Subject: New robot arm for our machine-building customers

We supply handling and welding units to companies that build body-in-white cells and press lines. They ask us for a six-axis industrial robot arm on its own stand, with the tool's hoses and cables already laid along it. We expect to take 400 a year, and could pay about 38,000 euros each without the control cabinet.

The arm must carry 200 kg. Many tools have their centre of mass 300 mm in front of the flange. The wrist centre must reach 2,600 mm from the swing axis at any height from 300 to 1,850 mm above the floor. The column should swing through 320° and the elbow through 180°, because builders also put racks behind the arm. With the hoses fitted, the wrist must still roll a full turn. We need 80°/s on the three main axes and 110°/s on the wrist axes, and the tool should return to a taught point within 0.15 mm.

Tools bolt to an ISO 9409-1-125-6-M10 flange. They need two 16 mm hoses, a fieldbus cable and a 24 V cable. Our cabinet holds the 400 V drives and connects through one power plug and one signal plug at the base. With the power off every axis must hold, and a fitter at the base must be able to free one at a time.

The arm's feet stand 250 mm above the floor, to suit the lines. The stand is held by M20 floor studs and may be 1,350 mm across where it meets the floor. Arm and stand together may weigh 1,800 kg. Halls are at 5 to 40 °C, with dust and weld spatter.

We know you as a foundry and machine shop. You told us that you cannot grind gear flanks, and that only your router, which takes light cuts, has a table long enough for a part of a metre and a half.

---

**How long, and what that costs at the shoulder**

I put the shoulder 320 mm ahead of the swing axis and 675 mm above the feet, so 925 mm above the floor. The point farthest from the shoulder is 2,600 mm out at 1,850 mm high. From the shoulder that is √(2,280² + 925²) = 2,460 mm. I make the lower arm 1,180 mm. The forearm runs 1,350 mm forward and 230 mm above the elbow axis, which is 1,370 mm in a straight line. Together they give 2,550 mm, so the elbow need not lie dead straight at the far corner.

Stretched forward, 200 kg at the flange hangs 2.8 m from the shoulder: 200 · 9.81 · 2.8 = 5.5 kN m. I estimate the lower arm at 300 kg, elbow and forearm at 200 kg and the wrist at 95 kg, which adds about 6.5 kN m. A reducer of the largest class I want to pay for is rated at 7,000 N m, so some 5 kN m must be balanced.

A counterweight 600 mm behind the shoulder would need 5,000 / (9.81 · 0.6) = 850 kg. That takes robot and stand to at least 2,300 kg, against 1,800 allowed. Coil springs in a can slim enough to pass beside the arm give only about 15 kN by my estimate. I therefore use a standard nitrogen spring of 29.4 kN inside a guided 130 mm can. It pushes with up to 44 kN on a 200 mm lever at full forward lean, which is 8.8 kN m. It uses 140 mm of its 160 mm stroke.

The worst holding load then moves to about 45° forward, where the lever is only some 100 mm. I estimate 6,800 N m there. The motor gives 44 · 201 · 0.8 = 7,075 N m, so the reducer's 7,000 is the limit. That leaves 3% on estimated masses, so it isn't shown to be enough until the parts are weighed.

**An elbow that folds through 180°**

A parallel link would let me keep the elbow motor down on the turntable. Its crank and link line up at a dead point, though, so it cannot pass through 180°. I put motor and reducer on the elbow axis and get 202°. Two polyurethane buffers on the lower arm meet lugs on the elbow housing 1° past each end.

At the elbow I estimate 4,880 N m with 200 kg at the flange, and the reducer is rated at 4,900. That margin decides everything further out. A wrist motor weighs 11.2 kg, and two of them at the wrist would add 22.4 · 9.81 · 1.37 = 300 N m. All three therefore sit at the elbow, straddling its axis, and drive through three concentric shafts: tubes of 70 and 50 mm outside and a 28 mm bar.

It also decides the metal. Elbow housing, forearm and tilting body are aluminium A356-T6, since iron at the same walls would weigh 2.6 times as much. The forearm is a tube 162 mm across with a 10 mm wall. With the rated load at rest its root carries about 4 kN m, or some 23 MPa. Axis 3's peak makes that about 58 MPa, near the fatigue limit of cast A356, so its life must be worked out before release. The wrist housing is ductile iron, because its neck is only 100 mm across and cored to 76, and there I want the stiffness.

**Gears without ground flanks**

One arc-minute of lost motion at the column is 0.8 mm at the wrist. I therefore buy cycloidal reducers, whose own bearings also carry the joints. Our own gears are hobbed and case-hardened, with about 0.24 mm of play in a mesh. I put every one ahead of a reducer, which divides that play by 40 or more. On axis 1 it still leaves 0.24 / 132 / 45 · 3,100 = 0.13 mm at the tool, so taught points should be approached from one side.

At 3,000 rpm the ratios give 100, 89 and 93°/s on the main axes and 150, 130 and 195°/s on the wrist. Axis 1 peaks at 9,750 N m. With some 3,700 kg m² at full reach, it gets to full speed in about 0.7 s.

**Cables through the column, hoses over the wrist**

A 320° swing would need a long cable loop round the base, open to spatter. I make reducer 1 hollow instead, and a guard tube of 115 mm bore takes the harness and hoses up the middle. Motor 1 stands beside it and drives through a 22 to 88 tooth pair. The power and signal cores take ±180° of twist over 925 mm between clamps.

Above the elbow the tool hoses run in a corrugated conduit through a long box. A slider grips the conduit, and two springs draw it back over 420 mm. At 0.184 N/mm each, a squeeze that grows from 150 to 570 mm gives 55 to 210 N.

**Iron, sheet and bar at 400 a year**

The price aim decides between welded links and sand castings. Patterns are paid for once, weld hours 400 times a year. Base, turntable, lower arm and wrist housing are cast in ductile iron. The lower arm is a one-sided box with walls from 10 mm up. Only the router can take it, so I ask for shallow pilots and ring faces there, and both reducer seats are cut in one clamping to keep axes 2 and 3 parallel. Its shoulder hub has 36 M12 screws on a 260 mm circle. At 70 kN each and a friction of 0.1 they hold 33 kN m, against a peak of 17.5.

The balancer stands beside the turntable's tower and twists it, so below the reducer ring I make the tower a box with 16 mm walls, closed but for two core windows.

Most brackets and panels are laser-cut mild steel. Most shafts are turned from C45. The long tubes have a pilot and a spline at each end, so they can be entered by hand.

The stand is a rolled drum between a 40 mm plate and an anchor ring 1,190 mm across. Peak torque on axis 2 and the balancer tip it with 26 kN m, and the arm's weight and inertia, 320 mm off centre, add about 5. Over twelve studs on a 1,130 mm circle that is 4 · 31 / (12 · 1.13) = 9.1 kN on the most heavily loaded one. The ring's prying adds to that, so whether the studs hold stays open until you tell us the floor's concrete.

**Putting it together**

The build goes upward: stand, base, reducer 1, turntable, lower arm, balancer. The gas is charged only when both balancer pins are in. The elbow is built at the bench with its motors and screwed on. The tubes go in before the forearm covers them, then the wrist is built up. Harnesses are laid while the base and boxes are open. Each gear room has grease or oil ports, and a pair of holes across each joint takes a mastering gauge.

**Against the brief**

- Payload: 200 kg at the flange isn't proved, with only 20 N m in hand on axis 3 by estimate, so it is to be reckoned again from weighed parts, then tested. Anything added to the elbow comes off it. Missed at 300 mm out, where I allow 170 kg, which uses up those 20 N m and is just as open. Full load there would need the next size of drive on axes 2 and 3 at least. The extra 200 · 9.81 · 0.3 = 590 N m takes them to 7,390 and 5,470 N m, and axis 2 must also lift the heavier elbow drive. Axes 4 and 5, rated at 1,130 and 1,225 N m, are to be checked too: 0.55 m from the wrist centre, the load alone puts 200 · 9.81 · 0.55 = 1,080 N m on them. Do you want those dearer, heavier drives, or will 170 kg do for such tools?
- Reach: met. The far upper corner needs 2,460 of 2,550 mm. At 300 mm height the wrist gets 2,655 mm out.
- Swing 360°, elbow 202°, wrist roll 400°: met. Hose life is to be tested. Axis 1 has pads for a hard stop but none is fitted, so only the controller limits it. An overrun would tear hoses and cores, so a stop that leaves 320° must be drawn and fitted. Axis 5 loses 20° while the conduit clamp faces the forearm.
- Speeds: met as top speeds, the slowest being 89 and 130°/s. Lifting the full load at 80°/s with the arm stretched asks axis 2's 7 kW motor for 6,800 · 1.4 / 0.8 = 12 kW for a moment, and axis 3's 5.5 kW one for 8.5 kW. Their torque curves at some 2,600 rpm must allow that, or they need larger motors; it is also to be tested.
- Return within 0.15 mm: to be tested.
- Tool flange with six M10 on 125 mm, two 16 mm hoses, fieldbus and 24 V cables, one power and one signal plug: met.
- Holding without power: met. The axis 2 brake holds 100 · 201 = 20 kN m against 6.8, axis 3's 19 against 4.9, and the wrist's at least 30 · 91 = 2.7 against 1.2. Six buttons at the base free the axes singly. On the cabinet's 24 V rail alone they would be dead with the power off, and a person pinned by the arm would stay pinned. Their unit therefore holds a battery, which the rail keeps charged: 0.6 Ah frees one brake of 1.2 A for 0.6 / 1.2 = 0.5 h. The power plug must stay in, because the 0 V of battery and brakes meets in the cabinet. At each service the battery is proved by freeing axis 6 with the power off. A freed axis 2 or 3 can drop, and the gas spring can push an unloaded axis 2 up, so the buttons need a sign to secure the arm both ways first, which the model lacks.
- Feet at 250 mm, stand 1,190 mm across: met. The hose bracket overhangs at the rear, clear of the floor.
- Mass: met, with estimates between 1,490 and 1,600 kg for arm and stand.
- Temperature: the trunnion bearing's seat in aluminium, 0.04 mm tight as drawn, holds to 60 °C. With the slackest P6 bore and bearing it is 0.015 mm tight and loose from about 36 °C: missed, so it needs a steel sleeve or matched bearings; to be tested. Gear rooms and the encoder box are sealed against dust. How long the bare hoses stand weld spatter is also to be tested.
- Price: not costed; quotes must settle it before patterns are ordered. Sand castings, laser-cut brackets and shared motor sizes serve it. Whether the router can cut 400 lower arms a year has yet to be timed.

Besides the forearm, two castings worry me. With axes 1 and 2 at peak I estimate 295 MPa at the sharpest point of the turntable's heel, so the iron's grade must yield above that, and I want strain gauges on the first one. Those peaks return at every hard start, though, and ductile iron stands only some 200 MPa of reversing load for years, so the heel could crack and drop the arm: as drawn, its fatigue life is missed. It needs a larger radius and more metal, sized before the pattern is made so that the peaks stay below those 200 MPa, which adds some weight. The model that follows doesn't have this heel yet, and no arm ships without it; nor does it have the larger drives, which wait for your answer. The tilting body is thick where the seats of reducers 5 and 6 meet and may hide a void, so the first castings are X-rayed.

design.py (build123d, millimetres) builds the pieces and their assembly, and ends with product, the parts list, where each made piece names the folder of its shop programs. Its other words: bodies: what moves as one, the first standing still; joins: how the copies of a body hold; joints: a tree, each at 0 in the pose drawn; stops: copies that meet at the end of a range; loops: pins that close a linkage; couples: gears, screws, belts and cables; springs: their two ends; order: each copy with the way it comes from, and how far; show: about six seconds of the product at work; stands: false if it is held, hung or bolted down; mounted: what a wall, door or bench holds; yearly: how many are made in a year; spec: the ratings, loads, sizes and flows of such a product; drives: what moves each axis; tools: tool points with their payload; harnesses: wires and cables with their ends, holds and runs, cut to length. Part 1 of 5:

FILE: design.py
"""Six-axis industrial arm for 200 kg, with a gas balancer and a dress pack, on a round stand."""
import functools
import math
from collections import namedtuple

from build123d import *


# ---------------------------------------------------------------- axes and pose
STAND_H = 250
SHOULDER_X, SHOULDER_Z = 320, 675   # axis 2 from axis 1 and from the feet
ARM_L = 1180                        # axis 2 to axis 3
ELBOW_RISE = 230                    # axis 3 to axis 4
FOREARM_L = 1350                    # axis 3 to the wrist centre
FLANGE_L = 250                      # wrist centre to the tool face
SWING, LEAN = 4, 56                 # axis 1 off the base's front; lower arm back from upright
TWIST = 137                         # axis 6 off its middle, where the conduit lies over the top of the wrist

# ---------------------------------------------------------------- shop standards
DRAFT = 2
BEND = 1                            # inside radius of sheet, in thicknesses
LEAD = 1                            # lead-in of bores and spigots
MILLED_BREAK, CAST_BREAK, PLASMA_BREAK = 0.5, 1, 1.5   # chamfer round a face, by how its outline is made
RUN_OUT = 0.4                       # of the chamfer mill, past the metal
PITCH = {3: 0.5, 4: 0.7, 5: 0.8, 6: 1, 8: 1.25, 10: 1.5, 12: 1.75, 16: 2, 20: 2.5, 24: 3, 32: 1.5}
CLEAR = {3: 3.4, 4: 4.5, 5: 5.5, 6: 6.6, 8: 9, 10: 11, 12: 13.5, 16: 17.5, 20: 22, 24: 26}
CAP_HEAD = {3: (5.5, 2.5), 4: (7, 3), 5: (8.5, 4), 6: (10, 5), 8: (13, 6), 10: (16, 8), 12: (18, 10), 16: (24, 14), 20: (30, 17), 24: (36, 19)}
WASHER_12 = (13, 24, 2.5)
PILOT_PLAY, MILLED_PLAY = 0.04, 0.15   # off the spigot: of motors, reducers and cartridges, in H7 bores; of the guard tube and the forearm
DOWEL, GAUGE_HOLE = (8, 30), (6, 7)   # a pair of gauge holes across each joint takes the pins of the mastering gauge
DOWEL_SLOT = (DOWEL[0] + 1, DOWEL[0] + 0.02)   # for a dowel that only clocks its piece; it points at the pilot or dowel that locates it
PRESS, SLIDING = 0.012, 0.02        # on a bearing seat: k5 or M6; H7
NIPPLE = (10, 1, 5.5)               # DIN 71412 A: thread, pitch, length
CENTRE = ((0, 0),)
WAYS = {"+X": (1, 0, 0), "-X": (-1, 0, 0), "+Y": (0, 1, 0), "-Y": (0, -1, 0), "+Z": (0, 0, 1), "-Z": (0, 0, -1)}


def facing(way, x=0, y=0, z=0):
    """The plane through a point that looks that way."""
    return Plane((x, y, z), x_dir=(0, 1, 0) if way[1] == "X" else (1, 0, 0), z_dir=WAYS[way])


def polar(radius, angle):
    return radius * math.cos(math.radians(angle)), radius * math.sin(math.radians(angle))


def ring(circle, count, first=0):
    return tuple(polar(circle / 2, first + k * 360 / count) for k in range(count))


def groups(circle, each, step):
    """Four groups of holes, centred on the diagonals."""
    return tuple(polar(circle / 2, 45 + 90 * q + (k - (each - 1) / 2) * step) for q in range(4) for k in range(each))


def grid(dx, dy, x=0, y=0):
    return tuple(dict.fromkeys((x + a * dx / 2, y + b * dy / 2) for a in (-1, 1) for b in (-1, 1)))


def oblong(x0, x1, y0, y1, r=0):
    return (x0, y0, r), (x1, y0, r), (x1, y1, r), (x0, y1, r)


def circular(d):
    return oblong(-d / 2, d / 2, -d / 2, d / 2, d / 2)


# ---------------------------------------------------------------- drives
# A reducer stands on its output face. flange: diameter, from, to; seal: where its O-ring lies.
Reducer = namedtuple("Reducer", "carrier proud body flange length bore seal case_m case_holes out_m out_holes ratio")
DECK_HOLES = tuple(polar(205, a) for a in (78, 42, 54, 66, *range(174, 331, 24), *range(330, 174, -24)))
REDUCER = {
    1: Reducer(300, 10, 370, (440, 40, 80), 140, 134, 92, 12, DECK_HOLES, 16, ring(244, 12, 15), 45),
    2: Reducer(290, 10, 353, (395, 40, 75), 150, 38, 87, 12, ring(374, 20, 9), 12, ring(260, 36), 201),
    3: Reducer(232, 10, 284, (325, 40, 70), 137.5, 38, 82, 10, ring(305, 24, 7.5), 12, ring(200, 24), 193),
    4: Reducer(190, 3, 200, (232, 35, 60), 100, 60, 68, 6, groups(216, 6, 11), 10, ring(168, 16), 59),
    5: Reducer(154, 6, 186, (226, 46, 66), 85, 30, 36, 8, groups(206, 5, 10), 8, ring(138, 18, 10), 41),
    6: Reducer(150, 8, 180, (216, 38, 60), 66, 30, 63, 8, groups(198, 3, 20), 10, ring(104, 12, 15), 121),
}
CARRIER_GRIP = {1: 115, 5: 75}      # under the heads of screws that pass through the carrier
CARRIER_SPIGOT = {4: (72, 78, 10), 5: (112, 122, 4)}   # bore, outside, length
CARRIER_CORE = {4: 160}             # inside the pin ring, where it is smaller than the output flange
SEAL_CORD, SEAL_GROOVE, COVER_SEAL_Z = 2.5, (3.3, 2), 76   # squeezed 20%; reducer 5 has a second ring, for the round cover
# lengths: to the ends of stator, brake and encoder; key: width, height, length; key_at: from the flange
Motor = namedtuple("Motor", "square flange spigot circle m shaft shaft_l key key_at lengths seal amps socket")
MAIN_MOTOR = Motor(180, 18, 114.3, 200, 12, 35, 79, (10, 8, 45), 52, (200, 262, 310), 120, 16, 23)
SHOULDER_MOTOR = MAIN_MOTOR._replace(lengths=(240, 302, 350), amps=20, socket=40)
WRIST_MOTOR = Motor(130, 12, 110, 145, 8, 22, 58, (6, 6, 25), 42, (140, 190, 230), 114, 6, 23)
MOTOR_OF = {1: ("Main", 1, MAIN_MOTOR), 2: ("Shoulder", 1, SHOULDER_MOTOR), 3: ("Main", 2, MAIN_MOTOR), **{3 + k: ("Wrist", k, WRIST_MOTOR) for k in (1, 2, 3)}}   # size, copy, sizes
SPIGOT_L, SOCKET_H = 6, 12
SHAFT_SHOULDER, SHAFT_STEP, END_WASHER = 8, 6, (9, 42, 5)   # a centre screw and washer clamp each pinion against the shoulder of its motor's shaft
KEY_DEPTH = {6: 3.5, 10: 5}         # of the seat in the shaft, by the key's width
SUN_KEY, BEVEL_KEY, KEY_PLAY = (10, 8, 25), (6, 6, 14), 0.3
MITRE_KEY_Z, SUN_KEY_Z, TWIST_KEY_X = 30, 164, 175
CROSS_KEYS = ((MITRE_KEY_Z, BEVEL_KEY), (118, WRIST_MOTOR.key))
PINION_KEY = (35, 73, BEVEL_KEY)
MITRE_KEYS = ((20, MITRE_KEY_Z, BEVEL_KEY), (17, 340, WRIST_MOTOR.key))
INPUT_KEYS = {5: (-19, WRIST_MOTOR.key), 6: (80, BEVEL_KEY)}
INPUT_HUB = 55
SEAL = {"Guard seal": (125, 150, 12), "Input seal": (INPUT_HUB, 72, 8), "Trunnion seal": (80, 95, 8), "Eye seal": (40, 47, 4),   # shaft, seat, width
        "Roll seal": (85, 100, 9), "Tilt seal": (60, 76, 8), "Hub seal": (60, 72, 4), "Bulkhead seal": (70, 90, 10), "Neck seal": (50, 72, 8), "Mitre seal": (20, 28, 6)}
SEAL_GRIP = 0.05                    # of a lip seal in its seat
Gear = namedtuple("Gear", "module teeth z0 z1")
SWING_PINION, SWING_WHEEL = Gear(3, 22, 0, 32), Gear(3, 88, 0, 26)
SHAFT_PINION, ROLL_WHEEL, TILT_WHEEL = Gear(3, 34, 0, 18), Gear(3, 68, 26, 44), Gear(3, 68, 4, 22)
CROSS_WHEEL, IDLER, CROSS_PINION = Gear(2, 40, 116, 132), Gear(2, 25, 116, 132), Gear(2, 30, 116, 132)
BACKLASH = 0.12                     # of hobbed flanks
# Each end of the roll and tilt tubes is centred by a pilot and driven by a spline, packed with moly grease: involute, side fit
SPLINE_MODULE, ROLL_SPLINES, TILT_SPLINES = 0.8, (83, 77), (58, 52)   # teeth, rear and front
SPLINE_ANGLE, SPLINE_PLAY = 25, 0.04   # the shop has no 30 degree spline hob, so they have flanks of 25 degrees
PILOT_L, RELIEF_L, STUB_L, SOCKET_L, CHIP_ROOM = 14, 12, 52, 60, 6
Splined = namedtuple("Splined", "rows groove teeth")
Bevel = namedtuple("Bevel", "module teeth mate face bore hub front back")   # front, back: from the apex
BEVEL_PINION, BEVEL_WHEEL = Bevel(2.5, 26, 44, 15, 35, 52, 44, 84), Bevel(2.5, 44, 26, 15, 20, 44, 29, 56)
MITRE = Bevel(2.5, 20, 20, 11, 20, 38, 19, 41)
CIRCLIP = {12: (11.5, 1, 3.3, 1.8, 1.7, 3.4, 3.3), 17: (16.2, 1, 3.8, 2.3, 1.7, 3.4, 3.3), 20: (19, 1.2, 4, 2.6, 2, 4, 3.6)}
SNAP_RING, TRUNNION_RING = (27.3, 30.8, 1.2), (95.2, 102, 2)   # SB 30 and SB 100, as they sit in their grooves
BEARING = {"6004": (20, 42, 12), "6201": (12, 32, 10), "6903": (17, 30, 7), "61812": (60, 78, 10), "61816": (80, 100, 10), "61817": (85, 110, 13), "61830": (150, 190, 20)}


def centres(a, b):
    return a.module * (a.teeth + b.teeth) / 2


def splined_stub(teeth, shoulder, way):
    """A shaft end that runs that way from its shoulder: pilot, relief for the hob, teeth."""
    pilot, relief, cut = (sorted(shoulder + way * z for z in ends) for ends in ((0, PILOT_L), (PILOT_L, PILOT_L + RELIEF_L), (PILOT_L + RELIEF_L, STUB_L)))
    tip = round(SPLINE_MODULE * (teeth + 2), 1)
    return Splined([(int(tip) + 1 - PILOT_PLAY, *pilot), (tip, *cut)][::way], (tip - 4, *relief), Gear(SPLINE_MODULE, teeth, *cut))


def splined_socket(teeth, mouth, depth=SOCKET_L):
    """The bore for it: pilot, teeth and, where the broach cannot pass through, room for its chips."""
    tip, floor, step = round(SPLINE_MODULE * (teeth + 2), 1), mouth - depth, mouth - PILOT_L
    return Splined([(tip - 2.4, floor, step), (int(tip) + 1, step, mouth)], (tip + 1.3, floor, floor + CHIP_ROOM), Gear(SPLINE_MODULE, teeth, floor, step))


# ---------------------------------------------------------------- stand and base
PLATE_D, PLATE_T, DRUM_D, DRUM_T = 1070, 40, 1056, 8
SKIM, PLATE_CLAMPING = 0.5, ring(980, 4)   # the seat of the base is milled after welding; holes that hold the plate for it
ANCHOR_RING, ANCHOR_HOLES = (1010, 1190, 20), ring(1130, 12, 15)   # bore, outside, thickness; for M20 floor studs round the drum
HAND_HOLE = 480                     # under the base; the inside seams are welded through it
DRUM_H = STAND_H + SKIM - PLATE_T - ANCHOR_RING[2]
STOCK, GRINDING_STOCK = 4, 0.3      # allowance on castings; on the milled feet
FOOT_T, FOOT_SEAT, BASE_H, BASE_R, BASE_WALL = 35, 32, 195, 272, 14
FOOT_CORNER = ((305, 125, 30), (350, 175, 12), (350, 300, 14), (300, 350, 14), (175, 350, 12), (125, 305, 30))
FOOT_RELIEF, DATUM_PAD = oblong(278, 370, -112, 112, 10), oblong(290, 309, -28, 28, 4)   # under the flange between the feet; on its front edge
FOOT_HOLES = grid(590, 470) + grid(470, 590)
GUIDE_PINS, GUIDE_FIT, FOOT_JACKS = ((305, -305), (-305, 305)), 16.03, grid(660, 390)   # the base has a hole for one pin and a slot for the other
SWING_STOP_PAD, SWING_STOP_HOLES = facing("+Z", -318, 0, 210), grid(0, 70)   # with the turntable's lug, for the optional stop of axis 1
EYE_BOLT_AT, EYE_BOLT_TIP = (408, 62, 26.1 + SKIM), 11.6   # the lifting eye lies on the plate
PORT_X, PORT_Y, PORT_Z, PORT_W, PORT_H = 35, -338, 95, 220, 160
REAR_X, REAR_Z, REAR_TOP_Z = -590, 119, 232   # the fork brackets swing 10 above the screws of the hose bracket
REAR_ROWS = ((REAR_X, 240, REAR_TOP_Z), (-505, 240, REAR_TOP_Z), (-370, 150, 188), (-200, 150, 186))   # x, half width, top
PORT_FACE, REAR_FACE = facing("-Y", PORT_X, PORT_Y, PORT_Z), facing("-X", REAR_X, 0, REAR_Z)
GLAND_AT, GLAND_NECK, PORT_SPARE = (-10, -8), 72, ((68, 40),)   # a screw shuts the spare thread beside the gland
PORT_HOLES, REAR_HOLES = grid(190, 130), grid(420, 194) + grid(140, 194)
REAR_TOP, REAR_TOP_HOLES = facing("+Z", -555, -125, REAR_TOP_Z), grid(0, 140) + CENTRE
GUARD_D, GUARD_BORE, GUARD_Z, GUARD_HOLES = 125, 115, BASE_H - 17, ring(146, 4, 45)
DRAIN_AT, DRAIN_Z = ((0, -100),), BASE_H - 42   # of reducer 1, behind the port plate

# ---------------------------------------------------------------- turntable
SKIRT_Z, DECK_Z, CROWN_Z = 207, 365, 420
TOWER_R, TOWER_Y = 226, (-57, 100)
TOWER_SIDES, TOWER_WALL = (50, -86), 16   # under the ring the tower is a closed box, since the balancer twists it
TOWER_WINDOWS = ((-142, 223), (10, 273))   # from axis 2; the prints of the box's core leave them in the far wall
TOWER_HEEL = ((100, 422, 40), (40, 409, 20), (40, 350, 20))   # blends the tower's rear wall and its rib into the crown
SHOULDER_Y = -95                    # output face of reducer 2
MOTOR_1_ANGLE, MOTOR_1_Z = 125, 430
MOTOR_1_AT = polar(centres(SWING_PINION, SWING_WHEEL), MOTOR_1_ANGLE)
WHEEL_Z, SUN_BEARING_Z = 343, 375
SUN_SEAT = BEARING["61830"][1] + SLIDING   # the pinion's load stands still on this outer ring, so the turntable slides over it
PLATFORM_X, PLATFORM_Y, FORK_X, FORK_Z = (-335, 60), 290, (-18, -262), 314
PLATFORM, PLATFORM_DRAFT = oblong(*PLATFORM_X, 252, DECK_Z + 12, 14), 1.1
Pad = namedtuple("Pad", "corners height")   # a drafted pad: its foot, and from there to its milled face
MOTOR_1_PAD, DECK_CLAMP_PAD = Pad(oblong(-100, 100, -94, 100, 24), 80), Pad(oblong(-21, 21, -55, 55, 8), 10)
FORK, FORK_WALL, FORK_R, FORK_HOLES = (120, 220, 120), 12, 18, grid(60, 36) + grid(0, 36)
PIVOT_X, PIVOT_Z = -290, 455        # lower pin of the balancer
BALANCER_Y, CLEVIS_GAP, CLEVIS_OUT, CLEVIS_IN = -235, 74, -315, -169
CAST_GAP, CHEEK_PAD = CLEVIS_GAP - 6, (58, 6)   # both forks are cast narrow and milled for the thrust washers, the arm's on pads of this diameter and height
PIN_D, PIN_CAP, PIN_HOLES, PIN_JACKS = 40, (92, 12), ring(70, 6, 30), ring(76, 3)
SWING_SEAT = facing("-Z", z=BASE_H + REDUCER[1].flange[2])
SHOULDER_SEAT = facing("-Y", SHOULDER_X, SHOULDER_Y + REDUCER[2].flange[2], SHOULDER_Z)
MOTOR_1_FACE = Plane((*MOTOR_1_AT, MOTOR_1_Z), x_dir=polar(1, MOTOR_1_ANGLE - 90))   # a flat of the flange faces the cable way
MOTOR_2_FACE = facing("+Y", SHOULDER_X, TOWER_Y[1], SHOULDER_Z)
PIVOT_FACE = facing("-Y", PIVOT_X, CLEVIS_OUT, PIVOT_Z)
FORK_FACES = [facing(way, x, y, FORK_Z) for way, y in (("-Y", -PLATFORM_Y), ("+Y", PLATFORM_Y)) for x in FORK_X]
TOWER_BACK, TOWER_PLUGS = MOTOR_2_FACE.offset(-6), ring(312, 4)
BOARD_PADS = grid(110, 0, 0, 165)
CROWN_PAD, CROWN_HOLES = facing("+Z", -20, -118, CROWN_Z), grid(80, 0)
CROWN_PLUGS = tuple(polar(122, MOTOR_1_ANGLE + side) for side in (-70, 70))
DECK_CLAMPING, LUG_CLAMPING, DECK_PAD = grid(0, 230, -300), grid(60, 0, 15, -60), facing("+Z", -300, -40, DECK_Z + 15)   # holes that hold the casting on the mill
TOWER_DAMPERS = (Plane((SHOULDER_X + 222, -22, SHOULDER_Z - 150), x_dir=(0, 1, 0), z_dir=(1, 0, 1)),
                 Plane((SHOULDER_X - 199.5, -22, SHOULDER_Z + 179.5), x_dir=(0, -1, 0), z_dir=(1, 0, 1)))
SHOULDER_GAUGE = 112                # from upright, toward the front

# ---------------------------------------------------------------- lower arm: x along it, y forward, z along axis 2
ARM_SIDE, ARM_WALL, ARM_PARTING = -313, 11, -205
ARM_ROWS = ((-20, -70, 232, -68), (130, -85, 298, -66), (280, -92, 263, -72), (430, -95, 233, -86), (580, -98, 210, -103),
            (730, -102, 190, -121), (880, -110, 173, -139), (1030, -121, 159, -156), (1180, -138, 150, -170))   # x, back, front, inner side
CRANK = (120, 207)                  # upper pin of the balancer
HUB_FACE, HUB_SEAT, HUB_FLOOR = -160, -135, -121
RELIEF_R = 12                       # round the floor of the balancer's relief
BACK_SWELL = ((170, -140), (520, -140), (520, -90), (400, -58), (270, -54), (170, -76))   # thickens the back wall inward where that relief cuts into it
ELBOW_Y, ELBOW_SEAT, ELBOW_FLOOR = -230, -270, -254   # output face of reducer 3; its screws' seat
CRANK_FACE, ARM_PAD_FACE = facing("-Z", *CRANK, CLEVIS_OUT), facing("-Z", z=-318)
LOW_PADS, HIGH_PADS = ((470, -140), (568, -128), (405, -160)), ((965, -75), (965, 50))
LOW_CLAMP, HIGH_CLAMP, CLAMP_SLANT = (420, -66), (1105, 15), 7
HUB_PLUGS, ELBOW_PLUGS = ((-62, 0), (62, 0)), ((0, -35), (0, 35))
# A block on the arm's inner side meets the whole face of each damper of axis 2, 1 degree past the range
SHOULDER_STOP = tuple((*polar(r, angle), 6) for r, angle in ((234, 15.5), (306, 15.6), (306, 37.1), (234, 33.4)))
# Another carries the two buffers of axis 3, which meet lugs of the elbow housing 1 degree past the range; each takes 950 J in 26 mm, with 135 kN at most
ELBOW_STOP, BUFFER_SPREAD = 203, 25   # about axis 3: the middle of the block, and from there to the face of each buffer
BUFFER_R, BUFFER_Y, BUFFER_H, DAMPER_H = 198, -108, 40, 14
BUFFER_SEATS = [Plane(Pos(ARM_L, 0, BUFFER_Y) * Rot(0, 0, ELBOW_STOP + side * BUFFER_SPREAD) * Pos(BUFFER_R, -side * BUFFER_H) * Rot(side * (DRAFT - 90), 0, 0)) for side in (-1, 1)]

# ---------------------------------------------------------------- balancer, from its pins
EYE_R, EYE_W, EYE_L, EYE_LAND, EYE_BEARING = 46, 70, 72, 20, (40, 47, 20)
THRUST_WASHER = (PIN_D + 0.1, 66, 1.5)
CAN_D, CAN_WALL, CAN_Z = 130, 5, (108, 645)
ROD_D, PISTON_Z, SPRING_FLOOR, VENT_AT = 45, (302, 330), 120, ((42, 0),)   # the gas spring would bottom 90 degrees forward; the damper is flat at 89
CHARGE_Z, CHARGE_D = 17, 20         # the gas spring's port, from its foot; the capped hole over it, on the free side of the can
GLAND_SCREW_Z, GLAND_ANGLES = CAN_Z[1] - 10, (45, 135, 225, 315)
GAS_D, GAS_ROD, GAS_STROKE, GAS_L, GAS_HOLES, GAS_SCREW_Z = 95, 50, 160, 440, ring(60, 4, 45), 95   # ISO 11901-1, size 30000

# ---------------------------------------------------------------- elbow housing and forearm, from axis 3
CASE_X, MOTOR_PLATE_T, CASE_Y = (115, 240), 22, (-160, 218)
CASE_OUTLINE = ((-150, 100, 35), (214, 76, 72), (214, 380, 72), (-150, 358, 60))
PLATE_OUTLINE = ((-129, 104, 129), (212, 78, 72), (212, 378, 72), (-129, 378, 14))
CASE_RIM = ((-128, 105, 125), (211, 79, 72), (211, 377, 72), (-128, 355, 70))
CASE_MOUTH = ((-109, 124, 105), (193, 100, 55), (193, 360, 55), (-109, 336, 105))
PLATE_HOLES = ((-118, 8), (-92, 88), (-15, -123), (35, 126), (62, -131), (150, 137), (150, -137), (203, 0))
PLATE_DOWELS = ((-40, 119), (202, -40))
PINION_ANGLE = 27                   # motors 4 and 5 above and below the level
WRIST_MOTORS = (*(polar(centres(SHAFT_PINION, ROLL_WHEEL), a) for a in (PINION_ANGLE, -PINION_ANGLE)), (0, 0))
CASE_REAR, CASE_FRONT = facing("+X", CASE_X[0], 0, ELBOW_RISE), facing("+X", CASE_X[1], 0, ELBOW_RISE)
ELBOW_SEAT_FACE, MOTOR_3_FACE = facing("-Y", y=ELBOW_Y + REDUCER[3].flange[2]), facing("+Y", y=-20)
BOX_FACE, BOX_HOLES = facing("+Z", 178, 0, 405), grid(64, 100)
NEAR_PAD, NEAR_PAD_HOLES = facing("-Y", 190, CASE_Y[0], 270), grid(40, 40)
FAR_PAD = facing("+Y", 175, CASE_Y[1], 240)
BOX_PAD, BRACKET_PAD, FAR_CLAMP_PAD = Pad(oblong(-48, 48, -68, 68, 12), 48), Pad(oblong(-36, 36, -36, 36, 10), 20), Pad(oblong(-24, 24, -56, 56, 10), 12)
MOTOR_3_OUTLINE, BARREL_R = oblong(-91, 91, -91, 91, 18), 164
SERVICE_FACE, SERVICE_HOLES = facing("+X", CASE_X[1], -82, 40), grid(0, 64)
CASE_PLUGS = ((165, 85), (165, -85))   # filler and level of the oil bath
GUSSET = ((-30, 144, 3), (36, 178, 50), (68, 238, 50), (119, 276, 70), (119, 318, 4), (158, 318, 14), (158, 150, 60), (176, 108, 20), (140, 50, 4), (90, 115))
GUSSET_Y, GUSSET_T = -144, 28
GUSSET_RELIEF = ((110, 30), (200, 30), (200, 150), (110, 85))   # clears the lower arm while a buffer is squeezed
HAUNCH = ((-30, 40), (-24, 40), (-22, 94, 45), (36, 90), (36, 100), (-30, 100))   # blends the neck into the floor of the gear case
ELBOW_CLAMPING = ((186, 6), (197, 28), (92, 150), (78, 168))   # holes that hold the casting on the mill
UPPER_LUG, LOWER_LUG, LUG_X = 87, -19, 68.5   # the faces that meet the buffers of axis 3; the tilt wheel goes in past the upper lug's back
ELBOW_LUGS = (((-40, 140), (LUG_X, 120), (LUG_X, 221, 10), (*polar(221.3, UPPER_LUG), 3), (*polar(169, UPPER_LUG), 12), (-40, 150)),
              (polar(140, LOWER_LUG), (*polar(230, LOWER_LUG), 6), (228, -5), (140, 0)))
ROLL_BEARING_X = 190
FOREARM_D, FOREARM_WALL, FLARE_D, ROOT_D, ROOT_T, ROOT_SPIGOT = 162, 10, 232, 246, 24, 170
ROOT_HOLES, ROOT_SEAT = ring(216, 12, 15), 191
ROLL_X = FOREARM_L - 265            # output face of reducer 4
TUBE_L = ROLL_X - REDUCER[4].flange[2] - CASE_X[1]
TUBE_BOSSES = (220, 430)
BULKHEAD = (TUBE_L - 60, TUBE_L - 46)   # shuts reducer 4 off from the dry tube
ROLL_TUBE, TILT_TUBE = (60, 70, 164.5, ROLL_X - 120.5), (40, 50, 111.5, FOREARM_L - 267.5)   # bore, outside, from, to
TWIST_SHAFT, TWIST_SHOULDER_X, TWIST_SOCKET, SHAFT_LEAD = (0, 28, 155, FOREARM_L - 326), 196, (17.05, 47), 2
TWIST_CHIP_ROOM = (23.5, TWIST_SHAFT[3] - 29, TWIST_SHAFT[3] - 25)   # ends the keyway in the socket

# ---------------------------------------------------------------- wrist, from its centre
HEAD_R, HEAD_Y, CHEEK_Y, RING_R = 77, 62, 110, 120
NECK_X, NECK_T, NECK_R, NECK_SEAT, NECK_BEARINGS = ROLL_X - FOREARM_L, 28, 100, 146, (130, 245)
THROAT = (74, -127.5)               # diameter and end of the cut that lets the bevel pinion through
CUP_SEAT = (25.98, 44, 60)          # N6, for the HK2016; the bevel pinion is tight only beyond it
THRUST_BEARING_Z, MITRE_SEAL_Z = 307, 299   # in the pinion shaft
IDLER_DROP = centres(CROSS_WHEEL, IDLER)
CROSS_DROP = IDLER_DROP + centres(IDLER, CROSS_PINION)
CARTRIDGE_D, CARTRIDGE_SPIGOT, CARTRIDGE_END, CARTRIDGE_HOLES = 80, 56, 103, ring(68, 4, 45)
TRUNNION_SEAT = 99.96               # P6, for a 61816 C3: tight in the aluminium up to 60 C
CHEEK_OUTLINE = ((-78, -74, 66), (78, -74, 66), (58, 168, 18), (-58, 168, 18))   # y runs down
COVER_HOLES, COVER_FLANGE = ((-45, -45), (45, -45), (-55, 60), (55, 60), (-45, 154), (45, 154)), 10
ROUND_COVER_H, ROUND_COVER_SEAT, ROUND_COVER_PLUGS = 37, 24, ((-20, 5), (78, -20))
ROUND_COVER_PADS, ROUND_COVER_BOSSES = facing("+Z", z=ROUND_COVER_H + 4), ((-49, -54), (-12, -68), (25, -54))
GABLED_PAD = ((-11, -14, 3), (11, -14, 3), (19, 4, 3), (0, 17, 3), (-19, 4, 3))
NECK_PORT = Plane(Rot(-23, 0, 0) * facing("-Z", -198, 0, -69).location)
NECK_FLAT = facing("-Y", NECK_X + NECK_T / 2, 1.5 - NECK_R)
BODY_FACE, BODY_PLUGS, BODY_PAD = facing("-Y", 0, -106, -134), grid(94, 0), facing("-Y", 0, -108, -156)
GEAR_COVER_PORTS, GEAR_COVER_PLUGS = facing("+Z", z=38), ((0, -25), (0, 135))
TOOL_T, TOOL_D, TOOL_RECESS, TOOL_HOLES, TOOL_DOWEL = 20, 160, 80, ring(125, 6, 30), ((62.5, 0),)   # ISO 9409-1-125-6-M10: rim h8, recess H7
TOOL_SINK, CARRIER_DOWEL = 11, ((-28, 0),)
FLANGE_SEAL = 35                    # the flange is blind, and with an O-ring of this bore it caps the grease room of axis 6
TILT_SEAT = facing("-Y", y=-HEAD_Y - REDUCER[5].flange[1])
TWIST_SEAT = facing("-Z", z=TOOL_T - FLANGE_L + REDUCER[6].flange[2])
CHEEK_FACE = facing("+Y", y=CHEEK_Y)

# ---------------------------------------------------------------- dress pack, brackets, board
CONDUIT_BORE, CONDUIT_D, SLEEVE_D, TRUNK_D, HOSES_D = 44, 58, 34, 30, 32
WRIST_CONDUIT_BORE, WRIST_CONDUIT_D = 40, 53
CLAMP_L, CLAMP_EAR, CLAMP_M, CLAMP_HOLES = 36, 11, 5, grid(0, 88)
CONDUIT_CLAMP, SLEEVE_CLAMP, TWIN_CLAMP = ((CONDUIT_D, 44),), ((SLEEVE_D, 36),), ((SLEEVE_D, 38), (CONDUIT_D, 102))   # bore, height
TRUNK_CLAMP, WRIST_CLAMP = ((TRUNK_D, 36),), ((WRIST_CONDUIT_D, 44),)
CROWN_CLAMP, CROWN_CLAMP_H = ((SLEEVE_D, 30), (TRUNK_D, 68)), 190   # holds hoses and trunk side by side over the middle of the guard tube
BOX_X, BOX_W, BOX_H, BOX_END_T, TRUMPET_D = (-240, 440), 160, 122, 20, 146
# In the box a slider grips the conduit, and two springs on guide rods draw it back with 55 to 210 N
GUIDE_RODS, GUIDE_ROD, GUIDE_SINK = grid(120, 0), (16, 20), 12
SLIDER_L, SLIDER_EAR, SLIDER_SCREW_Y, RETRACT_STROKE = 40, 16, 42, 420
GRIP_D, RIB_R, RIB_W, RIB_Z = WRIST_CONDUIT_D - 0.4, 24, 2, (7, 20, 33)   # the slider squeezes the conduit's crests, and its ribs lie in every second corrugation
SPRING_WIRE, SPRING_D, SPRING_COILS, SPRING_FREE = 2, 26, 64, 750
BOX_END_HOLES = (-25, 25)
LATCH_X, LATCH_RISE, LATCH_HOLES = (80, 300), 18, grid(62, 0)   # from the middle of the box
COLLAR_D, COLLAR_T, COLLAR_EAR, COLLAR_SETBACK = 210, 15, 114, 11   # behind the tool face, so that face and rim stay free for the tool
BRACKET_END, BRACKET_W = facing("+X", 142, 0, -COLLAR_T / 2), 106   # carries a rigid clamp
BALL_D, BALL_L = 88, 56
BALLS = (((-506, 115, 399), (1, 0.4, 0.1)), ((-351, 187, 371), (1, 0.5, -0.5)), ((-232, 245, 271), (0.7, 0.2, -1)))   # from the wrist centre; the way of the conduit
BOARD_W, BOARD_H, BOARD_T, BOARD_HOLES, STANDOFF_H = 120, 70, 1.6, grid(110, 60), 10
BOARD_AT, CELL_HOLES = (10, 240), grid(17, 0, -23, 20)
TRAY_W, TRAY_H, TRAY_D, TRAY_WALL, TRAY_FLOOR, GASKET = 174, 118, 100, 10, 12, (2, 1.6)   # the sealed box of the board; its gasket, free and squeezed
TRAY_HOLES, ENTRY_FACE = grid(156, 100) + grid(0, 104), facing("-X", -TRAY_W / 2 + 3.5, 0, 62)
# The leads pass with their plugs on through the cut-out of a size 10B connector; a split frame then closes a slit grommet round each
ENTRY_FRAME, ENTRY_T, ENTRY_WINDOW, ENTRY_HOLES = oblong(-49, 49, -29, 29, 6), 17, oblong(-32.5, 32.5, -18, 18, 4), grid(83, 32)
GROMMETS = {"trunk": (16, (-18, 0)), **{f"b{k}": (6, at) for k, at in enumerate([(x, y) for y in (7, -7) for x in (2, 13, 24)], 1)}}   # bore and place, by the lead's end
SOCKET_AT, SIGNAL_AT, RELEASE_AT = (-20, 0), (-130, 0), (135, 0)   # on the connector plate
EARTH_AT, EARTH_LUG, EARTH_STUD_H = (95, 40), facing("-X", REAR_X + 90, 60, 52), 8   # one stud on the cable shelf, one on an unpainted lug in the casting
SOCKET_HOLES, SIGNAL_HOLES, RELEASE_HOLES, SERVICE_CAP_HOLES = grid(130, 32), grid(28, 28), grid(60, 120), grid(84, 60)


# ---------------------------------------------------------------- features
def rounded(corners):
    """Corners (x, y, radius) as (start, middle, end) of each arc; a sharp corner is one point."""
    out = []
    for before, corner, after in zip(corners[-1:] + corners[:-1], corners, corners[1:] + corners[:1]):
        p, radius = Vector(*corner[:2]), corner[2] if len(corner) > 2 else 0
        if not radius:
            out.append((p,))
            continue
        a, b = (Vector(*before[:2]) - p).normalized(), (Vector(*after[:2]) - p).normalized()
        half = math.acos(a.dot(b)) / 2
        out.append((p + a * radius / math.tan(half), p + (a + b).normalized() * (radius / math.sin(half) - radius), p + b * radius / math.tan(half)))
    return out


def inset(corners, by):
    """A counter-clockwise outline moved inward; a negative amount moves it outward."""
    out = []
    for a, p, b in zip(corners[-1:] + corners[:-1], corners, corners[1:] + corners[:1]):
        u, v = complex(p[0] - a[0], p[1] - a[1]), complex(b[0] - p[0], b[1] - p[1])
        u, v = u / abs(u), v / abs(v)
        q = complex(*p[:2]) + 1j * (u + v) * by / (1 + (v / u).real)
        out.append((q.real, q.imag, max(0, (p[2] if len(p) > 2 else 0) - math.copysign(1, (v / u).imag) * by)))
    return tuple(out)


def narrowed(corners, height, draft=DRAFT):
    """The outline of a drafted body at that height."""
    return inset(corners, height * math.tan(math.radians(draft)))


def outline(corners, plane=Plane.XY):
    """A sketch of lines and corner arcs."""
    arcs = rounded(tuple(corners))
    with BuildSketch(plane) as sketch:
        with BuildLine():
            for arc, following in zip(arcs, arcs[1:] + arcs[:1]):
                if len(arc) == 3:
                    ThreePointArc(*arc)
                if (arc[-1] - following[0]).length > 1e-6:
                    Line(arc[-1], following[0])
        make_face()
    return sketch.sketch


def turned(profile, plane=Plane.XY, mode=Mode.ADD):
    """Revolves corners (radius, z) about the plane's normal."""
    section = Plane(plane.origin, x_dir=plane.x_dir, z_dir=-plane.y_dir)
    revolve(outline(profile, section), Axis(plane.origin, plane.z_dir), mode=mode)


def raised(corners, plane, height, mode=Mode.ADD):
    extrude(outline(corners, plane), height, dir=plane.z_dir, mode=mode)


def drafted(corners, plane, heights, edge, draft=DRAFT):
    """A cast body that tapers from its parting plane to each height, with round edges there."""
    with BuildPart() as part:
        for height in heights:
            way = plane.z_dir * math.copysign(1, height)
            face = outline(corners, plane).face()
            extrude(face if face.normal_at().dot(way) > 0 else -face, abs(height), taper=draft)
            if edge:
                fillet(part.faces().sort_by(Axis((0, 0, 0), way))[-1].edges(), edge)
    return part.part


def sleeve(bore, outside, z0, z1, lead=0):
    """The section of a plain ring."""
    r, R = bore / 2, outside / 2
    if not lead:
        return (r, z0), (R, z0), (R, z1), (r, z1)
    inside = ((r + lead, z1), (r, z1 - lead), (r, z0 + lead), (r + lead, z0)) if bore else ((0, z1), (0, z0))
    return (R - lead, z0), (R, z0 + lead), (R, z1 - lead), (R - lead, z1), *inside


@functools.cache
def round_body(profile):
    with BuildPart() as part:
        turned(profile)
    return part.part


def spots(plane, points=CENTRE, frame=Location()):
    return [frame * plane.location * Pos(*point) for point in points]


def tap_drill(m):
    return round(m - PITCH[m] + (0.01 if m != 12 else -0.01), 1)


def blind_hole(d, depth, core, floor):
    """The section of a thread or reamed hole over the drilled hole and its point."""
    return (0, 0), (d / 2, 0), (d / 2, -depth), (core / 2, -depth), (core / 2, -floor), (0, -floor - core / 2 * math.tan(math.radians(20)))


class Cut:
    """Machined features. Each starts on a plane that looks out of the metal."""

    def __init__(self):
        self.removed = []

    def round(self, profile, plane, points):
        self.removed += [place * round_body(tuple(profile)) for place in spots(plane, points)]

    def face(self, name, plane, corners, stock=6):
        """Takes the stock off a pad that stands proud."""
        self.removed.append(extrude(outline(corners, plane), stock, dir=plane.z_dir, mode=Mode.PRIVATE))

    def pocket(self, name, plane, corners, depth):
        self.face(name, plane, corners, -depth)

    def slot(self, name, plane, length, width, depth):
        self.face(name, plane.offset(1), oblong(-length / 2, length / 2, -width / 2, width / 2, width / 2), -depth - 1)

    dowel_slot = slot

    def edge(self, name, plane, corners, size=CAST_BREAK):
        """Breaks the edge round a face at 45 degrees."""
        depth = size + RUN_OUT
        foot, level = inset(corners, -RUN_OUT), plane.offset(-depth)
        self.removed.append(extrude(outline(foot, level), depth, dir=plane.z_dir, mode=Mode.PRIVATE) - drafted(foot, level, [depth], 0, 45))

    def under_edge(self, name, plane, corners, size):
        """The same on the underside of a flange, which lies on the plane."""
        self.edge(name, Plane(plane.origin, x_dir=plane.x_dir, z_dir=-plane.z_dir), flipped(corners), size)

    def seat(self, name, plane, d, stock=6, points=CENTRE, inner=0):
        """A round flat or spot face; nothing stands inside the diameter inner."""
        self.round(sleeve(0, d, 0, stock), plane, points)

    def bore(self, name, plane, steps, points=CENTRE, lead=LEAD):
        """Steps of (diameter, depth, diameter before the cut), each with its lead-in."""
        profile, top = [(0, 0)], 0
        for d, depth, _ in steps:
            profile += [(d / 2 + lead, -top), (d / 2, -top - lead), (d / 2, -depth)]
            top = depth
        self.round(profile + [(0, -top)], plane, points)

    def groove(self, name, plane, d, width, bore):
        """A groove round a bore, with its far flank on the plane."""
        self.round(sleeve(0, d, 0, width), plane, CENTRE)

    def drill(self, name, plane, points, d, depth, above=0):
        """Through holes."""
        self.round(sleeve(0, d, -depth, above), plane, points)

    ream = drill

    def tap(self, name, plane, points, m, depth, through=False):
        """Threads; a blind one is drilled three pitches deeper."""
        self.round(sleeve(0, m, -depth, 0) if through else blind_hole(m, depth, tap_drill(m), depth + 3 * PITCH[m]), plane, points)

    def dowel(self, name, plane, points, d, depth):
        """Blind reamed holes."""
        self.round(blind_hole(d, depth, d - 0.1, depth + 1), plane, points)

    def gauge_hole(self, name, plane):
        self.drill(name, plane, CENTRE, *GAUGE_HOLE)

    def grease_way(self, name, plane, depth):
        """The thread of a grease nipple, drilled on to the depth."""
        m, pitch, length = NIPPLE
        self.round(blind_hole(m, length + 3 * pitch, m - pitch, depth), plane, CENTRE)


def machined(*operations):
    cut = Cut()
    for operation in operations:
        operation(cut)
    add(cut.removed, mode=Mode.SUBTRACT)


def motor_holes(motor):
    return ring(motor.circle, 4, 45)


def flipped(points):
    """The same places, seen from the other side."""
    return tuple((x, -y, *rest) for x, y, *rest in points[::-1])


def shifted(points, dx, dy):
    return tuple((x + dx, y + dy, *rest) for x, y, *rest in points)


def boss(plane, d, depth, points=CENTRE):
    """A drafted round pad whose top lies on the plane."""
    with Locations(*spots(plane, points)):
        add(round_body(((0, 0), (d / 2, 0, 1.5), (d / 2 + 0.1 * depth, -depth), (0, -depth))))


def cast_pad(face, pad, stock=3):
    add(drafted(pad.corners, face.offset(-pad.height), [pad.height + stock], stock - 1))


def key_plane(d, z):
    """Touches a shaft on its +X side, with x along the shaft."""
    return Plane((d / 2, 0, z), x_dir=(0, 0, 1), z_dir=(1, 0, 0))


def key_seat(cut, d, z, key):
    cut.slot("key seat", key_plane(d, z), key[2], key[0], KEY_DEPTH[key[0]])


def keyway_top(d, key):
    return d / 2 + key[1] - KEY_DEPTH[key[0]] + KEY_PLAY


def keyway(d, key, z0=-20, z1=200):
    raised(oblong(0, keyway_top(d, key), -key[0] / 2, key[0] / 2), Plane.XY.offset(z0), z1 - z0, Mode.SUBTRACT)


def half_gap(module, teeth, r, backlash, angle=20):
    """Half the angle of an involute tooth gap at the radius r."""
    pitch, pressure = module * teeth / 2, math.radians(angle)
    roll = math.acos(min(1, pitch * math.cos(pressure) / r))
    return math.degrees((math.pi * module / 2 + backlash) / (2 * pitch) - math.tan(pressure) + pressure + math.tan(roll) - roll)


def tooth_gaps(gear, flank, mouth, first=0):
    """Cuts the gaps; their flank runs from the root through four points, and they open toward the radius mouth."""
    other = flipped(flank)[::-1]
    with BuildSketch() as gap:
        with BuildLine():
            Polyline(flank[1], flank[0], other[0], other[1])
            ThreePointArc(*flank[1:])
            ThreePointArc(*other[1:])
            Polyline(flank[3], (mouth, 0), other[3])
        make_face()
    gaps = [Pos(0, 0, gear.z0) * Rot(0, 0, (first + k) * 360 / gear.teeth) * gap.face() for k in range(gear.teeth)]
    extrude(Sketch(gaps), gear.z1 - gear.z0, dir=(0, 0, 1), mode=Mode.SUBTRACT)


def spur_teeth(gear, backlash=BACKLASH, angle=20):
    pitch = gear.module * gear.teeth / 2
    flank = [polar(r, half_gap(gear.module, gear.teeth, r, backlash, angle)) for r in (pitch + k * gear.module for k in (-1.25, -0.6, 0.2, 1.05))]
    tooth_gaps(gear, flank, pitch + 2 * gear.module)


def socket_flank(spline):
    """One flank of a gap in a splined bore, from the root."""
    return [polar(r, 180 / spline.teeth - half_gap(spline.module, spline.teeth, r, 0, SPLINE_ANGLE)) for r in (spline.module * (spline.teeth / 2 + k) for k in (1.25, 1, 0.2, -0.6))]


def splines(name):
    if name in STUB:
        spur_teeth(STUB[name].teeth, SPLINE_PLAY, SPLINE_ANGLE)
    if name in SOCKET:
        spline = SOCKET[name].teeth
        tooth_gaps(spline, socket_flank(spline), spline.module * (spline.teeth / 2 - 2), 0.5)


# ---------------------------------------------------------------- stand
def floor_plate_clamping(cut):
    cut.drill("clamping holes", Plane.XY.offset(SKIM), PLATE_CLAMPING, 8.5, PLATE_T)


def rim_edges(cut, d, top, t):
    for plane in (facing("+Z", z=top), facing("-Z", z=top - t)):
        cut.edge("rim", plane, circular(d), PLASMA_BREAK)


def floor_plate_edges(cut):
    rim_edges(cut, PLATE_D, SKIM, PLATE_T)


def floor_plate_milling(cut):
    cut.pocket("seat of the base", Plane.XY.offset(SKIM), oblong(-354, 354, -354, 354, 60), SKIM)


def floor_plate_drilling(cut):
    cut.tap("foot bolts", Plane.XY, FOOT_HOLES, 24, PLATE_T - SKIM, through=True)
    cut.ream("guide pins", Plane.XY, GUIDE_PINS, 16, PLATE_T - SKIM)


def make_floor_plate():
    with BuildPart() as part:
        with BuildSketch(Plane.XY.offset(SKIM)):
            Circle(PLATE_D / 2)
            Circle(HAND_HOLE / 2, mode=Mode.SUBTRACT)
        extrude(amount=-PLATE_T)
        machined(floor_plate_clamping, floor_plate_edges, floor_plate_milling, floor_plate_drilling)
    return part.part


def anchor_ring_drilling(cut):
    cut.drill("anchors", Plane.XY, ANCHOR_HOLES, CLEAR[20], ANCHOR_RING[2])


def anchor_ring_edges(cut):
    rim_edges(cut, ANCHOR_RING[1], 0, ANCHOR_RING[2])


def make_anchor_ring():
    bore, outside, t = ANCHOR_RING
    with BuildPart() as part:
        turned(sleeve(bore, outside, -t, 0))
        machined(anchor_ring_drilling, anchor_ring_edges)
    return part.part


def make_stand_drum():
    with BuildPart() as part:
        turned(sleeve(DRUM_D - 2 * DRUM_T, DRUM_D, 0, DRUM_H))
    return part.part


# ---------------------------------------------------------------- base
def rear_duct(wall=0):
    sections = []
    for x, half, top in REAR_ROWS:
        x, half, top, low = x + (14 if wall and x == REAR_X else 0), half - wall, top - wall, 6 + wall
        lean = (top - low) * math.tan(math.radians(DRAFT))
        sections.append(outline(((-half, low, wall / 2), (half, low, wall / 2), (half - lean, top, 18 - wall), (lean - half, top, 18 - wall)), Plane.YZ.offset(x)))
    with BuildPart() as part:
        loft(sections, ruled=True)
    return part.part


@functools.cache
def base_skin():
    feet = [(*tuple(Vector(x, y).rotate(Axis.Z, 90 * q))[:2], r) for q in range(4) for x, y, r in FOOT_CORNER]
    with BuildPart() as part:
        add(drafted(feet, Plane.XY.offset(6), [FOOT_T - 6, -6 - STOCK], 3.5))
        with PolarLocations(0, 2, 0, 180):
            add(drafted(FOOT_RELIEF, Plane.XY.offset(-STOCK - 1), [STOCK + 6], 0, 10), mode=Mode.SUBTRACT)
        add(drafted(DATUM_PAD, Plane.XY.offset(6), [FOOT_T - 8], 2))
        turned(((0, 10), (298, 10), (296, FOOT_T + 3), (BASE_R + 4, 55, 40), (BASE_R, BASE_H + 6, 4), (175, BASE_H + 2, 5), (168, BASE_H + 10), (0, BASE_H + 10)))
        add(drafted(oblong(PORT_X - PORT_W / 2 - 5, PORT_X + PORT_W / 2 + 5, PORT_Y - 30, -200, 14), Plane.XY.offset(6), [PORT_Z + PORT_H / 2 - 2], 10))
        raised(oblong(-122, 122, -92, 100), PORT_FACE, 40, Mode.SUBTRACT)
        add(rear_duct())
        add(drafted(oblong(-24, 24, -58, 58, 12), SWING_STOP_PAD.offset(-28), [28], 3))
        with PolarLocations(0, 4, 45):
            add(drafted(oblong(170, 312, -80, 80, 55), Plane.XY.offset(20), [135], 18, 13))   # buttresses behind the foot bolts
    return part.part


@functools.cache
def base_room():
    inner = BASE_R - BASE_WALL
    with BuildPart() as part:
        turned(((0, -40), (inner + 3, -40), (inner + 5, 6), (inner, BASE_H - 18, 25), (175, BASE_H - 18, 15), (150, BASE_H - 42, 15),
                (GUARD_D / 2 - STOCK, BASE_H - 42), (GUARD_D / 2 - STOCK - 3, BASE_H + 45), (0, BASE_H + 45)))
        add(rear_duct(10))
        add(drafted(oblong(-15, 15, -15, 45, 10), EARTH_LUG, [-18], 3, 0), mode=Mode.SUBTRACT)
        raised(oblong(-200, 200, -88, 88, 15), REAR_FACE.offset(-20), 30)
        raised(oblong(-85, 85, -56, 56, 20), PORT_FACE.offset(-150), 160)
    return part.part


def base_drilling(cut):
    cut.tap("jacking holes, which also clamp the casting", facing("+Z", z=FOOT_T), FOOT_JACKS, 10, FOOT_T + STOCK, through=True)
    cut.tap("guard tube screws", facing("+Z", z=BASE_H + 10), GUARD_HOLES, 6, 52, through=True)
    cut.tap("drain", facing("-Z", z=DRAIN_Z), flipped(DRAIN_AT), 10, 14)
    cut.drill("drain", facing("-Z", z=DRAIN_Z), flipped(DRAIN_AT), tap_drill(10), 52)
    cut.tap("port plate", PORT_FACE, PORT_HOLES, 6, 15)
    cut.tap("connector plate", REAR_FACE, REAR_HOLES, 6, 14, through=True)
    cut.tap("earth stud", EARTH_LUG, CENTRE, 5, 9)
    cut.tap("hose bracket", REAR_TOP, REAR_TOP_HOLES, 8, 10, through=True)
    cut.tap("stop of axis 1", SWING_STOP_PAD, SWING_STOP_HOLES, 12, 20)


def base_milling(cut):
    top = facing("+Z", z=BASE_H + 6)
    for name, side in (("near", -1), ("far", 1)):
        holes = [p for p in FOOT_HOLES if p[1] * side > 0]
        cut.face(name + " feet", facing("-Z", 0, side * 177, -GRINDING_STOCK), oblong(-355, 355, -179, 179), STOCK + 1)
        cut.seat(name + " washer seats", facing("+Z", z=FOOT_SEAT), 48, points=holes)
        cut.drill(name + " foot bolts", facing("+Z", z=FOOT_SEAT), holes, CLEAR[24], FOOT_SEAT + GRINDING_STOCK)
    cut.ream("near guide pin", facing("-Z"), flipped(GUIDE_PINS[:1]), GUIDE_FIT, FOOT_T)
    cut.slot("far guide pin", Plane((*GUIDE_PINS[1], 0), x_dir=(1, -1, 0), z_dir=WAYS["-Z"]), GUIDE_FIT + 4, GUIDE_FIT, 28)
    cut.seat("rim of the reducer seat", top, 360, inner=110)
    cut.bore("seats of reducer 1 and the guard tube", top, ((REDUCER[1].carrier, 6, 110), (166, BASE_H + 6 - GUARD_Z, 110), (GUARD_D, 50, 110)))
    cut.tap("reducer screws", facing("+Z", z=BASE_H), REDUCER[1].out_holes, 16, 28)


def base_gauging(cut):
    cut.gauge_hole("axis 1", facing("+Y", 0, BASE_R + 0.5, BASE_H - 10))


def make_base():
    with BuildPart() as part:
        add(base_skin())
        add(base_room(), mode=Mode.SUBTRACT)
        raised(oblong(-360, 360, -360, 360), Plane.XY, -STOCK - 1, Mode.SUBTRACT)   # the feet, ground in one pass
        machined(base_drilling, base_milling, base_gauging)
    return part.part

# ---------------------------------------------------------------- turntable
SHOULDER = facing("+Y", SHOULDER_X, 0, SHOULDER_Z)


@functools.cache
def turntable_skin():
    side, (near, far) = Plane.XZ, TOWER_Y
    lug = ((PIVOT_X - 38, 355, 6), (PIVOT_X + 82, 355, 6), (PIVOT_X + 44, PIVOT_Z + 50, 46), (PIVOT_X - 54, PIVOT_Z + 50, 46))
    with BuildPart() as part:
        turned(((0, SKIRT_Z), (BASE_R, SKIRT_Z, 3), (BASE_R, 262, 6), (BASE_R + 8, 272, 6), (BASE_R + 6, 325, 25), (240, DECK_Z + 2, 25),
                (182, DECK_Z + 5, 10), (160, CROWN_Z - 11, 20), (0, CROWN_Z - 3)))
        for angle in (*range(-62, -10, 22), *range(18, 70, 22)):   # recesses round the skirt
            add(Rot(0, 0, angle) * drafted(oblong(-42, 42, 216, 246, 8), Plane.YZ.offset(BASE_R + 1), [-9], 0, 20), mode=Mode.SUBTRACT)
        turned(((0, near), (TOWER_R - 2, near, 5), (TOWER_R, 0), (TOWER_R - 4, far - 6, 28), (136, far - 6, 6), (128, far + STOCK), (0, far + STOCK)), SHOULDER)
        add(drafted(((235, 250, 20), (335, 335, 120), (505, 455, 60), (520, 640, 20), (130, 720, 20), *TOWER_HEEL), side, TOWER_SIDES, 16))     # tower
        add(drafted(PLATFORM, side, [PLATFORM_Y + STOCK, -PLATFORM_Y - STOCK], 3, PLATFORM_DRAFT))
        cast_pad(MOTOR_1_FACE, MOTOR_1_PAD, STOCK)
        add(drafted(lug, side.offset(CAST_GAP / 2 - BALANCER_Y), [BALANCER_Y - CAST_GAP / 2 + PLATFORM_Y - 1], 4, 0))
        boss(PIVOT_FACE.offset(3), PIN_CAP[0] - 4, 34)
        add(drafted(lug, side.offset(-CAST_GAP / 2 - BALANCER_Y), [BALANCER_Y + CAST_GAP / 2 - CLEVIS_IN], 5, 0))
        add(drafted(((20, -200, 10), (215, -250, 30), (200, -60, 10)), SHOULDER.offset(56), [14, -14], 4))                                    # lifting lug
        for plane in TOWER_DAMPERS:
            add(drafted(oblong(-33, 33, -34, 60, 10), plane, [-62], 8, 0))
        add(drafted(((420, 452, 7), (504, 478, 12), (512, 542, 7)), side.offset(60), [-17], 4, 5), mode=Mode.SUBTRACT)                        # recess beside the front damper
        for rib in (((119, 400, 5), (139, 560, 5), (121, 590, 5), *TOWER_HEEL), oblong(292, 310, 345, 460, 6), oblong(356, 374, 385, 465, 6)):
            add(drafted(rib, side.offset(30), [26], 3, 2))
        add(drafted(oblong(255, 308, 246, 270, 8), side, [62, -62], 5))                                                                       # lug for the optional stop of axis 1
        boss(MOTOR_2_FACE.offset(3), 26, 12, BOARD_PADS)
        cast_pad(DECK_PAD, DECK_CLAMP_PAD)
        boss(CROWN_PAD.offset(3), 26, 18, CROWN_HOLES)
        boss(facing("+Z", z=CROWN_Z - 2), 22, 12, CROWN_PLUGS)
    return part.part


@functools.cache
def turntable_rooms():
    with BuildPart() as swing:
        turned(((0, 160), (253, 160), (253, 255), (264, 280, 10), (262, 320, 10), (226, 349, 6), (224, 271), (181, 271), (181, 300), (189, 306), (189, 340, 12), (146, 352, 8),
                (141, 392, 8), (110, 392, 5), (108, 373), (91, 373), (91, 393), (60, 393), (60, 460), (0, 460)))
        turned(((0, 325), (48, 325), (51, 356, 10), (82, 374, 10), (82, MOTOR_1_Z - 22, 10), (53, MOTOR_1_Z - 22), (53, 460), (0, 460)), facing("+Z", *MOTOR_1_AT))
    with BuildPart() as under:
        add(drafted(oblong(PLATFORM_X[0] + 17, PLATFORM_X[1] - 17, 20 - PLATFORM_Y, PLATFORM_Y - 20, 14), Plane.XY.offset(160), [DECK_Z - 166], 8, 0))
        turned(((0, 150), (BASE_R + 1, 150), (BASE_R + 1, 250), (277, 280), (275, 327), (232, 362), (0, 362)), mode=Mode.SUBTRACT)
        turned(sleeve(0, 190, 320, 400), facing("+Z", *MOTOR_1_AT), Mode.SUBTRACT)
    with BuildPart() as lift:
        turned(((0, -100), (205, -100), (203, -24), (172, -24), (172, 8), (178, 16), (205, 18, 8), (203, 76, 15), (110, 76, 10), (100, 64, 10), (30, 64), (28, 140), (0, 140)), SHOULDER)
    with BuildPart() as pocket:
        add(drafted(((108, 345, 10), (238, 275, 10), (326, 352, 100), (488, 465, 45), (500, 630, 10), (145, 690, 10)), Plane.XZ, [y - math.copysign(TOWER_WALL, y) for y in TOWER_SIDES], 8, 0))
        turned(sleeve(0, 2 * TOWER_R + 2, -60, 140), SHOULDER, Mode.SUBTRACT)
        turned(((0, 200), (282, 200), (282, 326), (242, 371), (184, 373), (162, 420), (0, 420)), mode=Mode.SUBTRACT)
        boss(SHOULDER.offset(130), 48, 64, TOWER_WINDOWS)
    return swing.part, under.part, lift.part, pocket.part


def turntable_drilling(cut):
    cut.tap("grease ports of axis 1", facing("+Z", z=CROWN_Z - 2), CROWN_PLUGS, 10, 27, through=True)
    cut.tap("grease ports of axis 2", TOWER_BACK, TOWER_PLUGS, 10, 18, through=True)
    cut.drill("clamping holes", facing("+Z", z=DECK_Z + 13), DECK_CLAMPING, 8.5, 20)
    cut.drill("clamping holes in the outer lug", PIVOT_FACE, LUG_CLAMPING, 8.5, 50)
    cut.drill("clamping holes in the inner lug", facing("+Y", PIVOT_X, CLEVIS_IN + 1, PIVOT_Z), flipped(LUG_CLAMPING), 8.5, 35)
    cut.drill("lifting eye", SHOULDER.offset(70), [(181, -209)], 24, 28)
    cut.tap("stop of axis 1", facing("-Z", 293, 0, 247), SWING_STOP_HOLES, 12, 23, through=True)
    for plane in TOWER_DAMPERS:
        cut.tap("damper", plane, CENTRE, 10, 22)


def turntable_gauging(cut):
    cut.gauge_hole("axis 1", facing("+Y", 0, BASE_R, SKIRT_Z + 13))
    cut.gauge_hole("axis 2", Plane(Pos(SHOULDER_X, 8, SHOULDER_Z) * Rot(0, SHOULDER_GAUGE, 0) * Pos(0, 0, TOWER_R)))
